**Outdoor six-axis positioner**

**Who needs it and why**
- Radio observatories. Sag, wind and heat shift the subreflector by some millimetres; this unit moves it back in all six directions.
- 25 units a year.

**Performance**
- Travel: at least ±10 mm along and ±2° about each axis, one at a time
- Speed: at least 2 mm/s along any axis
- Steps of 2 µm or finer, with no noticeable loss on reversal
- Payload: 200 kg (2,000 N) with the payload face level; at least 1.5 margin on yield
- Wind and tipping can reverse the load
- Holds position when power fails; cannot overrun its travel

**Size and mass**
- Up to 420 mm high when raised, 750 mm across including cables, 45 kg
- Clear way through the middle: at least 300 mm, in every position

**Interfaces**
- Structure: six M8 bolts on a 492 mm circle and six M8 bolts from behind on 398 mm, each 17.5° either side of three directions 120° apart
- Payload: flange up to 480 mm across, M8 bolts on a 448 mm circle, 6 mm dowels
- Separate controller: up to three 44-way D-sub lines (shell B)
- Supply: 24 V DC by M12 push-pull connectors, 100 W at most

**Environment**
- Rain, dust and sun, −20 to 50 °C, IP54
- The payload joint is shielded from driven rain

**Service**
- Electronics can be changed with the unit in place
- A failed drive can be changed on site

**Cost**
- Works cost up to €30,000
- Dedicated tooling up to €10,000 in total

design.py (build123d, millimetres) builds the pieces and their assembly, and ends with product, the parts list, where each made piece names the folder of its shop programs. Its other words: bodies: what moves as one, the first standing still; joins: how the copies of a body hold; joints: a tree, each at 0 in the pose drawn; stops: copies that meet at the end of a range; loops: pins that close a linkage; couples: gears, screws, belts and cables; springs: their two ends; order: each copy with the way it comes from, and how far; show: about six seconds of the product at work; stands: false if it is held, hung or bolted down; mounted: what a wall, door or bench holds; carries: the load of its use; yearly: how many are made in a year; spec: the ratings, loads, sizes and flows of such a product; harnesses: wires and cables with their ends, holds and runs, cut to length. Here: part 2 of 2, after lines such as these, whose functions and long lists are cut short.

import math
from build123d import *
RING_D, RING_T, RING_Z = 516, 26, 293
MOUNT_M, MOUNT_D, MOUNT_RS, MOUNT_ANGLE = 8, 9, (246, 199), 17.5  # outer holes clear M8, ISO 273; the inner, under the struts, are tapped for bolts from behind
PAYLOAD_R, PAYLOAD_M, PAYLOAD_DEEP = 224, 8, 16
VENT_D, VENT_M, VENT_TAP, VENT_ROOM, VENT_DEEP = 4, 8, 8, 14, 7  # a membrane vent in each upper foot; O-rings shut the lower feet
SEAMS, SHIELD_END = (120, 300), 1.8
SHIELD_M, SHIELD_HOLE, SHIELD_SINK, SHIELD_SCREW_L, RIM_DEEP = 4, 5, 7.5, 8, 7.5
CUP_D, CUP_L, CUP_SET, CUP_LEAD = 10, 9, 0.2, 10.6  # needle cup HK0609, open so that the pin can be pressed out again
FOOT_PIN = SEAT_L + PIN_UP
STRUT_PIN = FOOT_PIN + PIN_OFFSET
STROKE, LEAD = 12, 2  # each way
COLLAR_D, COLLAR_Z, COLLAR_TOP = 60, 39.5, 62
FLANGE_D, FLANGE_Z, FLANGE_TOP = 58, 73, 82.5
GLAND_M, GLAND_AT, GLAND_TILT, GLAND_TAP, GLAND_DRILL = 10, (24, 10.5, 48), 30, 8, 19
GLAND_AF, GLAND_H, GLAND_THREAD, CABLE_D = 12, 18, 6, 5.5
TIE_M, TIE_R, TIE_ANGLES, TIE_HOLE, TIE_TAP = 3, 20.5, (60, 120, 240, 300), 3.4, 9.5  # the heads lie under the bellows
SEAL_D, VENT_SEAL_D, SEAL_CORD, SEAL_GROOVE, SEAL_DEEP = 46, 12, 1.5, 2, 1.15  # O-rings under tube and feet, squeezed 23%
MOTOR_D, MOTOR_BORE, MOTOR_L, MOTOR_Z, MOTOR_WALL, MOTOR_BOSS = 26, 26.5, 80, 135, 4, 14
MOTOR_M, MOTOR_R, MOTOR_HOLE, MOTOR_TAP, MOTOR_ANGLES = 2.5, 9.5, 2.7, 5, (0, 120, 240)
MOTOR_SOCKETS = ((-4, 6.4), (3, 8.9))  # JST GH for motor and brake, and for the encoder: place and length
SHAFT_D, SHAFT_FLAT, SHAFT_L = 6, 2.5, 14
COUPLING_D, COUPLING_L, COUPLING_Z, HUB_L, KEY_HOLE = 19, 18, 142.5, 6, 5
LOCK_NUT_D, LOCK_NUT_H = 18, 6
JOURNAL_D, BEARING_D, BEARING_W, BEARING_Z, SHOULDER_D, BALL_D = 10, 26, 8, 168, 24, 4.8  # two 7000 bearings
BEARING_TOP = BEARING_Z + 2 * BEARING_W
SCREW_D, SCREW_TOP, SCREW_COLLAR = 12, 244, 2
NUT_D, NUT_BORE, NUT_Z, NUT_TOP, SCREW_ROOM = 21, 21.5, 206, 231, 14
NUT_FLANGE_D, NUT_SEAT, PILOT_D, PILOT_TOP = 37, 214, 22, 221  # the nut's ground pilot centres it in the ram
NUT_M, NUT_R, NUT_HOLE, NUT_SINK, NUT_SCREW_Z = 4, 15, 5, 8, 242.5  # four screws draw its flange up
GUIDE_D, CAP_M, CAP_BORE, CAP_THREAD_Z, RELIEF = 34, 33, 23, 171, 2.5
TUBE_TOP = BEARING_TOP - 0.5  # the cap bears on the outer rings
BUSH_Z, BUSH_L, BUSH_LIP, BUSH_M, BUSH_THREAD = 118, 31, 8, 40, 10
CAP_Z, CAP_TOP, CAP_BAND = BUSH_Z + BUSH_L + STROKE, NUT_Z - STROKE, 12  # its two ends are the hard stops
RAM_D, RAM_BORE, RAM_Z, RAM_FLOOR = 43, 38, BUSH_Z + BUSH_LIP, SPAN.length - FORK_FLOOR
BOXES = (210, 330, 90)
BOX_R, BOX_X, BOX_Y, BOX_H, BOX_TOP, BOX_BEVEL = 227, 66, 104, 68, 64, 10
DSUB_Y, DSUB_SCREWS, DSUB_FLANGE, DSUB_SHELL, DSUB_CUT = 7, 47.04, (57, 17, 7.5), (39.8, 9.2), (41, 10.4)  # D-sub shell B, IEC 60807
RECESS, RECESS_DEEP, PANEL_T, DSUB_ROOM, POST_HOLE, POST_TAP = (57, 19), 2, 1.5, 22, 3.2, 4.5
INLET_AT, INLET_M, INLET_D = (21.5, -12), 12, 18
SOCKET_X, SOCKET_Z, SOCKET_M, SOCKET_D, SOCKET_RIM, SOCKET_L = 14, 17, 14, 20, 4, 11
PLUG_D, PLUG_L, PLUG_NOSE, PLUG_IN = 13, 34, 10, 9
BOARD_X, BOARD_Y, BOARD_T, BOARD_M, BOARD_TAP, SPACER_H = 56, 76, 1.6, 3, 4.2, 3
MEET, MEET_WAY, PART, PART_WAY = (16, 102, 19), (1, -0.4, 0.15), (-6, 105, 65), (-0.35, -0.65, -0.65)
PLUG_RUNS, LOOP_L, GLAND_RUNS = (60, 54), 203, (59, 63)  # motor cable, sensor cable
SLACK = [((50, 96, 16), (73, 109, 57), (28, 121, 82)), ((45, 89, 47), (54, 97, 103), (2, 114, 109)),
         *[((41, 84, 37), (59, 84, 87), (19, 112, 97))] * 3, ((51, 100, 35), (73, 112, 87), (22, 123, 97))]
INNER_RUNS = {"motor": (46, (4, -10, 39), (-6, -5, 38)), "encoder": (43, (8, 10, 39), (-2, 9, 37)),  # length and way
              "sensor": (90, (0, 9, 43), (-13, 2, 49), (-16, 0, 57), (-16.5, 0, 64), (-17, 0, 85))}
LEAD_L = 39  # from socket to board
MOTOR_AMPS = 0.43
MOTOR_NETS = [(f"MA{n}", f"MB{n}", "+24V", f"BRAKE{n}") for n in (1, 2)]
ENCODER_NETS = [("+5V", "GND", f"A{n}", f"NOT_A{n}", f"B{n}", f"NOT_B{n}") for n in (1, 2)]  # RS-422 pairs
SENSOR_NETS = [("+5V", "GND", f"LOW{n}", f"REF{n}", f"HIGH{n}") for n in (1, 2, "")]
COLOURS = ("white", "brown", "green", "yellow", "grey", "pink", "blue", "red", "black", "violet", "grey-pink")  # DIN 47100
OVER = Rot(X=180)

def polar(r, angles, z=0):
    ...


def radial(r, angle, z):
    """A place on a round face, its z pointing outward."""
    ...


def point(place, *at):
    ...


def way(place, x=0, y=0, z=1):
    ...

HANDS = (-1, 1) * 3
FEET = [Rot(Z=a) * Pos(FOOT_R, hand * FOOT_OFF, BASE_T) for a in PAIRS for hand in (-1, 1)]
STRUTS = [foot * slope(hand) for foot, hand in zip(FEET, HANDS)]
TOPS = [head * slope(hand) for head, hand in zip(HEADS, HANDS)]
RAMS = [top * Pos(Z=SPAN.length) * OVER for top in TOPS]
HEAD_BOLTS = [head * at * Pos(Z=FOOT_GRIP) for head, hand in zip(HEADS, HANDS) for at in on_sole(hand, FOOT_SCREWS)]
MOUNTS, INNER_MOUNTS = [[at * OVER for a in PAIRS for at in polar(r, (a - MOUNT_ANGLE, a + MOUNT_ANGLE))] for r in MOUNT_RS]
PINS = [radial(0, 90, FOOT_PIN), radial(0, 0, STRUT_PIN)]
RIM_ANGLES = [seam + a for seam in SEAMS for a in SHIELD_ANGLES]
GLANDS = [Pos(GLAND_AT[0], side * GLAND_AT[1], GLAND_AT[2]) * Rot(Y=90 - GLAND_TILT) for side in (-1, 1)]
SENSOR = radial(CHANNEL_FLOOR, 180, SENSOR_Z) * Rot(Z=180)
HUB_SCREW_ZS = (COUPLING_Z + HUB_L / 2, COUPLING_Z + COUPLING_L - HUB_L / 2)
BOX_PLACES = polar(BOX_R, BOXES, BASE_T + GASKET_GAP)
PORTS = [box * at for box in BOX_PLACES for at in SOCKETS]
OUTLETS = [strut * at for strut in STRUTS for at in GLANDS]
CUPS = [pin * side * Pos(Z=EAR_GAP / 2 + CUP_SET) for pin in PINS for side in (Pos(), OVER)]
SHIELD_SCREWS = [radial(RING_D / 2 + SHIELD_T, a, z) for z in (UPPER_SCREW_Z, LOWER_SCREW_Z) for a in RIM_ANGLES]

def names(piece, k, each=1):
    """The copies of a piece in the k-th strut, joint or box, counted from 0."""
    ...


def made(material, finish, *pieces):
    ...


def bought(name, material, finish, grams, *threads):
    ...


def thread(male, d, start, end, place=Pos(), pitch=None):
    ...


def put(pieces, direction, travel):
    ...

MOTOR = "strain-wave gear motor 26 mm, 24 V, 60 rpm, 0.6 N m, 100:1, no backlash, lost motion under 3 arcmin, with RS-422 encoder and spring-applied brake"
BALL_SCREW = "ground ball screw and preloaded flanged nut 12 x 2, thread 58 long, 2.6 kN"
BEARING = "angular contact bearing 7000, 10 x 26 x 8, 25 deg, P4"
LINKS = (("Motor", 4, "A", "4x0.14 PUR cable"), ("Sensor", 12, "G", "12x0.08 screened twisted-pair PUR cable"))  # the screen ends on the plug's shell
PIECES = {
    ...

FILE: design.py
    **made("steel C45", "satin nickel", "Left foot", "Right foot", "Yoke"),
    **made("stainless steel 303", "stainless steel", "Ram"),
    **made("alloy steel 42CrMo4", "blackened steel", "Cross"),  # quenched and tempered as sold
    **made("phosphor bronze", "bronze", "Thrust washer"),
    **made("bronze CuSn12", "bronze", "Bearing cap", "Guide bush"),
    **made("rubber CR", "black rubber", "Bellows", "Boot"),  # weather outside, grease inside
    **made("rubber EPDM", "black rubber", "Connector gasket"),
    **made("foam", "black rubber", "Box gasket", "Cover gasket"),
    **made("FR4", "green plastic", "Drive board", "Sensor board"),
    **made("PET", "white plastic", "Label"),
    **{piece: {"bought": size, "finish": "stainless steel"} for piece, size in {
        "Lug screw": "ISO7380 M4x30", "Foot screw": "ISO4762 M5x25", "Tube screw": "ISO4762 M3x40", "Motor screw": "ISO4762 M2.5x8",
        "Hub screw": "ISO4026 M3x6", "Ram screw": "ISO4762 M4x35", "Sensor screw": "ISO7045 M2x4", "Box screw": "ISO4762 M4x25",
        "Cover screw": "ISO7045 M2.5x6", "Board screw": "ISO7045 M3x8"}.items()},
    "O-ring": {"bought": f"ORING {SEAL_D}x{SEAL_CORD}"},
    "Foot seal": {"bought": f"ORING {VENT_SEAL_D}x{SEAL_CORD}"},
    "Shield screw": bought("countersunk cross-head screw DIN 965 M4 x 8, A2", "stainless steel", "stainless steel", 1, thread(True, SHIELD_M, -2, -SHIELD_SCREW_L)),
    "Breather": bought("screw-in vent M8 with ePTFE membrane and seal, IP68", "stainless steel", "stainless steel", 4, thread(True, VENT_M, 0, -6)),
    "Joint pin": bought("hardened and lapped gauge pin 6.03 x 40 with lead-in, steel, graded 6.008 to 6.048 in steps of 0.002", "hardened steel, 60 HRC", "ground steel", 8.9),
    "Foot dowel": bought("hardened dowel pin 4 m6 x 12, stainless steel C1, ISO 8734", "stainless steel 420", "ground steel", 1.2),
    "Needle cup": bought("open needle bearing HK0609, 6 x 10 x 9", "bearing steel 100Cr6", "bright steel", 2.5),
    "Disc spring": {**bought("disc spring DIN 2093 B, 12.5 x 6.2 x 0.5, 293 N", "spring steel 51CrV4", "blackened steel", 0.4), "flexible": True},
    "Magnet": bought("ring magnet 40 x 35 x 3, magnetised along, neodymium", "neodymium", "nickel-plated", 6.6),
    "Bonded seal": bought("bonded seal washer M4, 4.5 x 7 x 1, stainless", "stainless steel", "stainless steel", 0.2),
    "Gland": bought("brass cable gland M10 x 1, cable 4 to 6 mm, 12 across flats, IP68", "brass", "nickel-plated", 12, thread(True, GLAND_M, 0, -GLAND_THREAD)),
    "Gear motor": bought(MOTOR, "steel", "steel", 190, *[thread(False, MOTOR_M, 0, -MOTOR_TAP, at) for at in polar(MOTOR_R, MOTOR_ANGLES)]),
    "Motor shaft": bought(MOTOR, "steel C45", "steel", 5),
    "Coupling": bought("bellows coupling 1.5 N m, 19 x 18, bore 6, set-screw hubs", "stainless steel", "stainless steel", 18, *[thread(False, TIE_M, SHAFT_D / 2, COUPLING_D / 2, radial(0, 0, z)) for z in HUB_SCREW_ZS]),
    "Ball screw": bought(BALL_SCREW, "bearing steel", "bright steel", 70,
                         thread(True, SCREW_D, BEARING_TOP + SCREW_COLLAR, SCREW_TOP, pitch=LEAD), thread(True, JOURNAL_D, BEARING_Z - LOCK_NUT_H - 1, BEARING_Z + 1)),
    "Ball nut": bought(BALL_SCREW, "bearing steel", "grey steel", 85,
                       thread(False, SCREW_D, NUT_Z, NUT_TOP, pitch=LEAD), *[thread(False, NUT_M, NUT_SEAT, NUT_Z, at) for at in polar(NUT_R, TIE_ANGLES)]),
    "Lock nut": bought("precision lock nut M10 x 1, 18 x 6", "alloy steel 42CrMo4", "blackened steel", 7, thread(False, JOURNAL_D, 0, -LOCK_NUT_H)),
    "Bearing outer ring": bought(BEARING, "bearing steel 100Cr6", "ground steel", 10),
    "Bearing inner ring": bought(BEARING, "bearing steel 100Cr6", "ground steel", 9),
    "Hose clamp": bought("worm-drive hose clamp 40 to 60 mm, band 7.5, stainless", "stainless steel", "polished stainless steel", 16),
    # Motor and sensor connectors differ in pins and key, so that neither plug enters the other's socket
    **{f"{unit} socket": bought(f"push-pull panel socket M14 x 1, {pins} pins, key {key}, IP68, with leads", "brass", "satin chrome", 14, thread(True, SOCKET_M, 0, -SOCKET_L)) for unit, pins, key, _ in LINKS},
    **{f"{unit} plug": bought(f"push-pull cable plug, {pins} pins, key {key}, IP68", "brass", "satin chrome", 22) for unit, pins, key, _ in LINKS},
    "Supply socket": bought("push-pull panel socket M12 x 1, 2 pins, 24 V 5 A, IP68, with leads", "brass", "satin chrome", 10, thread(True, INLET_M, 0, -SOCKET_L)),
    "Signal connector": bought("D-sub connector, shell B, 44 pins, sealed, rear-mount flange with blind threads, straight solder tails", "steel", "nickel-plated", 16, *[thread(False, BOARD_M, 0, -POST_TAP, Pos(X=side * DSUB_SCREWS / 2)) for side in (-1, 1)]),
    "Jack post": bought("D-sub jack post 4-40, stud M3 x 5", "brass", "nickel-plated", 1, thread(True, BOARD_M, 0, -5)),
    "Spacer": bought("aluminium round spacer M3 x 3, plain, outside 6", "aluminium", "aluminium", 0.2),
}
PIECES["Drive tube"]["threads"] = [thread(True, CAP_M, CAP_THREAD_Z, TUBE_TOP)]
PIECES["Bearing cap"]["threads"] = [thread(False, CAP_M, CAP_THREAD_Z, BEARING_TOP - RELIEF)]
PIECES["Guide bush"]["threads"] = [thread(True, BUSH_M, RAM_Z + RELIEF, RAM_Z + BUSH_THREAD)]
PIECES["Ram"]["threads"] = [thread(False, BUSH_M, RAM_Z, RAM_Z + BUSH_THREAD)]

ABOVE, BELOW = [0, 0, 1], [0, 0, -1]
RIM = len(RIM_ANGLES)
bodies = {"base": [], "platform": ["Moving ring-1", "Label-1", *names("Upper shield", 0, 2), *names("Lower shield", 0, 2),
                                   *names("Shield lug", 0, RIM), *names("Lug screw", 0, RIM), *names("Shield screw", 0, 2 * RIM)]}
joins, joints, loops, couples, stops, springs = [["Label-1", "Moving ring-1", "glue"]], [], [], [], [], []
order, harnesses = [{"put": ["Base ring-1"]}], []


def foot_name(j):
    return f"{('Left', 'Right')[j % 2]} foot-{j // 2 + 1}"


def cups(j, axis, end, forked):
    """Steps that press a bare fork's two needle cups in, to the shoulder of a stepped mandrel."""
    pair = names("Needle cup", 2 * j + axis, 2)
    joins.extend([cup, forked, "press"] for cup in pair)
    return [put([cup], way(end * at), 12) for cup, at in zip(pair, CUPS[2 * axis:])]


def pivot(j, axis, end):
    """Steps that close one axis of the j-th joint: the near cup guides the pin, and the washer backs the cross."""
    n, pin = 2 * j + axis + 1, end * PINS[axis]
    joins.append([f"Joint pin-{n}", f"Cross-{j + 1}", "press"])
    return [put([f"Disc spring-{n}", f"Thrust washer-{n}"], way(pin, 0, 1, 0), 30), put([f"Joint pin-{n}"], way(pin), 45)]


def universal_joint(j, end):
    """Steps that build the j-th foot with its cross on the bench, and pin it to the strut's fork."""
    foot, dowels, sole = foot_name(j), names("Foot dowel", j, 2), ABOVE if j >= 6 else BELOW
    joins.extend([dowel, foot, "press"] for dowel in dowels)
    order.append({"group": f"foot {j + 1}", "steps": [
        {"put": [foot]}, put(dowels, sole, 12), *cups(j, 0, end, foot), put([f"Cross-{j + 1}"], way(end), 25), *pivot(j, 0, end)]})
    return [put([f"@foot {j + 1}"], way(end, z=-1), 30), *pivot(j, 1, end)]


def cross_body(j):
    return names("Cross", j) + [copy for piece in ("Joint pin", "Thrust washer", "Disc spring") for copy in names(piece, j, 2)]


for k, (strut, top, ram) in enumerate(zip(STRUTS, TOPS, RAMS)):
    n, up, down, side = k + 1, way(strut), way(strut, z=-1), way(strut, 1, 0, 0)
    one = lambda *pieces: [f"{piece}-{n}" for piece in pieces]
    clamps, hubs, glands = names("Hose clamp", k, 4), names("Hub screw", k, 2), names("Gland", k, 2)
    outer, inner = names("Bearing outer ring", k, 2), names("Bearing inner ring", k, 2)
    low_cups, top_cups = names("Needle cup", k, 4), names("Needle cup", k + 6, 4)
    bodies[f"lower cross {n}"] = cross_body(k)
    bodies[f"housing {n}"] = (one("Yoke", "Drive tube", "O-ring", "Gear motor", "Bearing cap", "Sensor board", "Sensor screw", "Bellows")
                              + low_cups[2:] + glands + outer + clamps[1:3] + names("Tube screw", k, 4) + names("Motor screw", k, 3))
    bodies[f"spindle {n}"] = one("Ball screw", "Motor shaft", "Coupling", "Lock nut") + hubs + inner
    bodies[f"ram {n}"] = one("Ram", "Guide bush", "Magnet", "Ball nut") + names("Ram screw", k, 4) + top_cups[2:]
    bodies[f"upper cross {n}"] = cross_body(k + 6)
    bodies["platform"] += [foot_name(k + 6), f"Breather-{n}", clamps[3], *top_cups[:2], *names("Foot dowel", k + 6, 2), *names("Foot screw", k + 6, 4)]
    joins += [one("Magnet", "Guide bush") + ["glue"]]
    joins += [one("Sensor board", "Drive tube") + ["glue"]]  # an insulating adhesive film, not drawn
    joins += [[f"Boot-{n}", foot_name(k), "press"], one("Bellows", "Drive tube") + ["press"]]
    joins += [[clamp, cuff, "clamp"] for clamp, cuff in zip(clamps[::2], one("Boot", "Bellows"))]
    joints += [
        {"name": f"lean {n}", "type": "hinge", "on": "base", "moves": f"lower cross {n}", "at": point(strut, 0, 0, FOOT_PIN), "axis": way(strut, 0, 1, 0)},
        {"name": f"sway {n}", "type": "hinge", "on": f"lower cross {n}", "moves": f"housing {n}", "at": point(strut, 0, 0, STRUT_PIN), "axis": side},
        {"name": f"motor {n}", "type": "hinge", "on": f"housing {n}", "moves": f"spindle {n}", "at": point(strut, 0, 0, BEARING_Z + BEARING_W), "axis": down,
         "range": [-360 * STROKE / LEAD, 360 * STROKE / LEAD], "holds_by": one("Gear motor", "Motor shaft")},
        {"name": f"stroke {n}", "type": "turn-slide", "on": f"housing {n}", "moves": f"ram {n}", "at": point(strut, 0, 0, CAP_Z), "axis": up, "range": [-STROKE, STROKE]},
        {"name": f"upper sway {n}", "type": "hinge", "on": f"ram {n}", "moves": f"upper cross {n}", "at": point(top, 0, 0, STRUT_PIN), "axis": way(top, 1, 0, 0)}]
    if k:  # the two needle cups of the upper foot close the strut's loop
        loops += [{"between": [f"upper cross {n}", "platform"], "at": point(top * at, 0, 0, CUP_L / 2), "axis": way(top, 0, 1, 0)} for at in CUPS[:2]]
    else:
        joints.append({"name": "upper lean 1", "type": "hinge", "on": "upper cross 1", "moves": "platform", "at": point(top, 0, 0, FOOT_PIN), "axis": way(top, 0, 1, 0)})
    # The ram's slight twist adds its share of the lead to the stroke, which the controller allows for
    couples.append({"follows": f"stroke {n}.slide", "drive": f"motor {n}", "ratio": LEAD / 360, "between": one("Ball nut", "Ball screw")})
    stops += [{"joint": f"stroke {n}.slide", "at": at, "between": one(piece, "Bearing cap")} for at, piece in ((-STROKE, "Ball nut"), (STROKE, "Guide bush"))]
    springs += [{"copy": f"Bellows-{n}", "from": [f"housing {n}", point(strut, 0, 0, FLANGE_TOP)], "to": ["platform", point(top)]},
                {"copy": f"Boot-{n}", "from": ["base", point(strut)], "to": [f"housing {n}", point(strut, 0, 0, COLLAR_Z)]}]
    lower_joint, upper_joint = universal_joint(k, strut), universal_joint(k + 6, top)
    order += [
        {"group": f"spindle {n}", "steps": [  # the nut never leaves its screw
            {"put": one("Ball screw", "Ball nut")}, put(one("Bearing cap"), down, 45), put([outer[1], inner[1]], down, 40),
            put([outer[0], inner[0]], down, 30), put(one("Lock nut"), down, 20)]},
        {"group": f"yoke {n}", "steps": [{"put": one("Yoke")}, *cups(k, 1, strut, f"Yoke-{n}"), put(clamps[:2], down, 45),
                                         *lower_joint, put(glands, way(strut * GLANDS[0]), 20)]},
        {"group": f"bush {n}", "steps": [{"put": one("Guide bush")}, put(one("Magnet"), down, 5)]},
        {"group": f"ram {n}", "steps": [{"put": one("Ram")}, *cups(k + 6, 1, top, f"Ram-{n}")]},
        {"group": f"strut {n}", "steps": [
            {"put": one("Drive tube")}, put(one("Gear motor", "Motor shaft"), down, 95), put(names("Motor screw", k, 3), up, 60),
            put(one("Coupling"), up, 45), put(hubs[:1], side, 20),
            put(one("Sensor board"), way(strut * SENSOR), 20), put(one("Sensor screw"), way(strut * SENSOR), 20),
            put(one("O-ring"), down, 15), put([f"@yoke {n}"], down, 45), put(names("Tube screw", k, 4), up, 135),
            put([f"@bush {n}"], up, 70), put([f"@spindle {n}"], up, 50), put(hubs[1:], side, 20),
            put([f"@ram {n}"], up, 130), put(names("Ram screw", k, 4), up, 70),  # a pin spanner turns the bush up into the ram
            put(clamps[2:], up, 220), *upper_joint,
            put(one("Bellows"), up, 250), put(one("Boot"), down, 85),  # stretched over the feet and slipped under the clamps, which hang slack till then
            put(one("Breather"), ABOVE, 10), put(one("Foot seal"), BELOW, 10)]},
        put([f"@strut {n}"], ABOVE, 300), put(names("Foot screw", k, 4), BELOW, 35)]

order += [{"group": "ring", "steps": [{"put": ["Moving ring-1"]}, put(names("Shield lug", 0, RIM), BELOW, 15), put(names("Lug screw", 0, RIM), ABOVE, 35)]},
          put(["@ring"], ABOVE, 30), put(names("Foot screw", 1, len(HEAD_BOLTS)), ABOVE, 35)]

for k, box in enumerate(BOX_PLACES):
    n, out = k + 1, way(box, 1, 0, 0)
    one = lambda *pieces: [f"{piece}-{n}" for piece in pieces]
    sides = lambda piece, travel, each=1: [put(names(piece, 2 * k + s, each), way(box, 0, 2 * s - 1, 0), travel) for s in (0, 1)]
    sills = lambda piece, lift: [{"put": names(piece, 2 * k + s), "path": [[0, 0, lift], way(box, 24 * s - 12, 0, 0)]} for s in (0, 1)]
    joins += [one("Signal connector", "Drive board") + ["solder"], one("Cover gasket", "Cover") + ["glue"], one("Box gasket", "Box") + ["glue"]]
    order += [
        {"group": f"board {n}", "steps": [{"put": one("Drive board")}, put(one("Signal connector"), ABOVE, 10), put(one("Connector gasket"), ABOVE, 10)]},
        {"group": f"box {n}", "steps": [
            {"put": one("Box")}, put(one("Supply socket"), ABOVE, 20), put(names("Spacer", k, 4), BELOW, 65), put([f"@board {n}"], BELOW, 75),
            put(names("Jack post", k, 2), ABOVE, 15), put(names("Board screw", k, 4), BELOW, 70),
            *sides("Motor socket", 15), *sides("Sensor socket", 15), put(one("Box gasket"), BELOW, 10)]},
        put([f"@box {n}"], out, 100), *sills("Bonded seal", 2), *sills("Box screw", 28),
        put(one("Cover gasket"), out, 10), put(one("Cover"), out, 15), *sides("Cover screw", 10, 2),
        *sides("Motor plug", 12), *sides("Sensor plug", 12)]  # they latch in their sockets

order += [put([f"{tier} shield-{k + 1}"], way(radial(0, seam + 90, 0)), 40) for tier in ("Upper", "Lower") for k, seam in enumerate(SEAMS)]
order += [put([f"Shield screw-{k + 1}"], way(at), 12) for k, at in enumerate(SHIELD_SCREWS)] + [put(["Label-1"], ABOVE, 50)]


def end(place, z, by, **more):
    return {"by": by, "at": point(place, 0, 0, z), "out": way(place), **more}


def hold(place, z, by, **more):
    return {"by": by, "at": point(place, 0, 0, z), "along": way(place), **more}


def wires(nets, a, b, size="AWG28 PTFE", amps=MOTOR_AMPS, skip=0):
    """From pin 1 on, but for so many pins skipped at the first end."""
    return [[net, f"{a}.{pin + skip}", f"{b}.{pin}", f"{size} {colour}", amps] for pin, (net, colour) in enumerate(zip(nets, COLOURS[skip:]), 1)]


for k, (strut, foot, hand) in enumerate(zip(STRUTS, FEET, HANDS)):
    n, side, port, ends, cables = k + 1, (k + 1) % 2, (k + 1) % 6, {}, []
    holds = {name: {"at": point(foot, x, hand * y, z), "along": way(foot, u, hand * v, w)}
             for name, (x, y, z), (u, v, w) in (("meet", MEET, MEET_WAY), ("part", PART, PART_WAY))}
    runs = [{"via": ["meet", LOOP_L, *[point(foot, x, hand * y, z) for x, y, z in SLACK[k]], "part"], "cover": "ties"}]
    for unit, nets, (x, _) in zip(("motor", "encoder"), (MOTOR_NETS[side], ENCODER_NETS[side]), MOTOR_SOCKETS):
        ends[unit] = end(strut * Pos(X=x) * OVER, MOTOR_L - MOTOR_Z, f"JST GH {len(nets)}", on=f"Gear motor-{n}", row=way(strut, 0, 1, 0), fitted_in_place=True)
    ends["sensor"] = {"board": f"Sensor board-{n}", "ref": "J1", "fitted_in_place": True}
    in_strut, in_box = [(MOTOR_NETS[side], ENCODER_NETS[side] + SENSOR_NETS[s]) for s in (-1, side)]
    for j, (unit, pins, _, kind) in enumerate(LINKS):
        outlet, at, socket, drawn = 2 * k + (j + n) % 2, PORTS[2 * port + j], f"{unit} socket-{port + 1}", f"{unit} plug-{port + 1}"
        plug, gland, strip = [f"{unit.lower()} {part}" for part in ("plug", "gland", "strip")]
        ends[plug] = end(at, SOCKET_RIM + PLUG_L, f"push-pull {pins}", on=socket, drawn=drawn, after=drawn)
        ends[strip] = hold(OUTLETS[outlet], -GLAND_TAP, "strip", on=f"Yoke-{n}")
        holds[gland] = hold(OUTLETS[outlet], GLAND_THREAD, f"Gland-{outlet + 1}")
        runs += [[plug, PLUG_RUNS[j], "meet"], ["part", GLAND_RUNS[j], gland, GLAND_THREAD + GLAND_TAP, strip]]
        cables.append({"kind": kind, "d": CABLE_D, "from": plug, "to": strip,
                       "cores": [[net, str(pin), str(pin), colour, MOTOR_AMPS] for pin, (net, colour) in enumerate(zip(in_strut[j], COLOURS), 1)]})
        harnesses.append({"name": f"{unit} leads {n}", "after": socket, "runs": [["socket", LEAD_L, "board"]],
                          "ends": {"socket": end(at * OVER, SOCKET_L, "lead", on=socket, pitch=0.9),
                                   "board": {"board": f"Drive board-{port // 2 + 1}", "ref": f"J{2 + side + 2 * j}"}},
                          "wires": wires(in_box[j], "socket", "board")})
    runs += [["motor strip" if unit == "motor" else "sensor strip", length, *[point(strut, x, hand * y, z) for x, y, z in way_in], unit]
             for unit, (length, *way_in) in INNER_RUNS.items()]
    cores = (wires(MOTOR_NETS[side], "motor strip", "motor", "AWG26 PTFE") + wires(ENCODER_NETS[side], "sensor strip", "encoder")
             + wires(SENSOR_NETS[-1], "sensor strip", "sensor", skip=len(ENCODER_NETS[side])))
    harnesses.append({"name": f"Strut cables {n}", "after": f"Gland-{2 * n}", "ends": ends, "holds": holds, "runs": runs, "cables": cables, "wires": cores})

for n, box in enumerate(BOX_PLACES, 1):
    harnesses.append({"name": f"Supply {n}", "after": f"Board screw-{4 * n}", "runs": [["socket", LEAD_L, point(box, 15, -10, 38), "board"]],
                      "ends": {"socket": end(box * Pos(*INLET_AT, BOX_H) * OVER, SOCKET_L, "lead", on=f"Supply socket-{n}", pitch=2),
                               "board": {"board": f"Drive board-{n}", "ref": "J1"}},
                      "wires": wires(("VIN", "GND"), "socket", "board", "AWG24", 1)})


def pose(*strokes):
    return {"move": {f"motor {k + 1}": 360 * s / LEAD for k, s in enumerate(strokes)}, "seconds": 1}


product = {
    "name": "Six-axis hexapod positioner", "yearly": 25, "pieces": PIECES, "bodies": bodies, "joins": joins, "joints": joints, "loops": loops,
    "couples": couples, "stops": stops, "springs": springs, "order": order, "harnesses": harnesses,
    "show": [pose(*[11] * 6), pose(*[-11] * 6), pose(10, -10, -10, 0, 0, 10), pose(-10, 10, 10, 0, 0, -10), pose(*[-8, 8] * 3), pose(*[0] * 6)],
    "carries": [{"on": ["Moving ring-1"], "newtons": 2000}], "stands": False, "mounted": ["Base ring-1"],
    "spec": {"size": [None, None, 360], "grams": 38000, "volts": 24, "watts": 65, "ip": 54, "range_c": [-20, 50], "rpm": 60,
             "work": [{"drive": "motor 1", "by": "motor", "out": "stroke 1.slide", "travel": 2 * STROKE, "newtons": 900, "rated": 600}],
             "loads": [{"on": "Moving ring-1", "newtons": 2000, "way": BELOW}],
             "mates": [*[["Base ring-1", f"PCD {2 * r}", [0, 0, 0], BELOW] for r in MOUNT_RS],
                       ["Base ring-1", f"M{MOUNT_M}", point(INNER_MOUNTS[0]), BELOW],
                       ["Moving ring-1", f"PCD {2 * PAYLOAD_R}", [0, 0, RING_Z + RING_T], ABOVE],
                       ["Moving ring-1", f"M{PAYLOAD_M}", [PAYLOAD_R, 0, RING_Z + RING_T], ABOVE],
                       *[[copy, "D-sub shell B"] for copy in names("Signal connector", 0, len(BOXES))],
                       *[[copy, "push-pull socket"] for copy in names("Supply socket", 0, len(BOXES))]]},
}
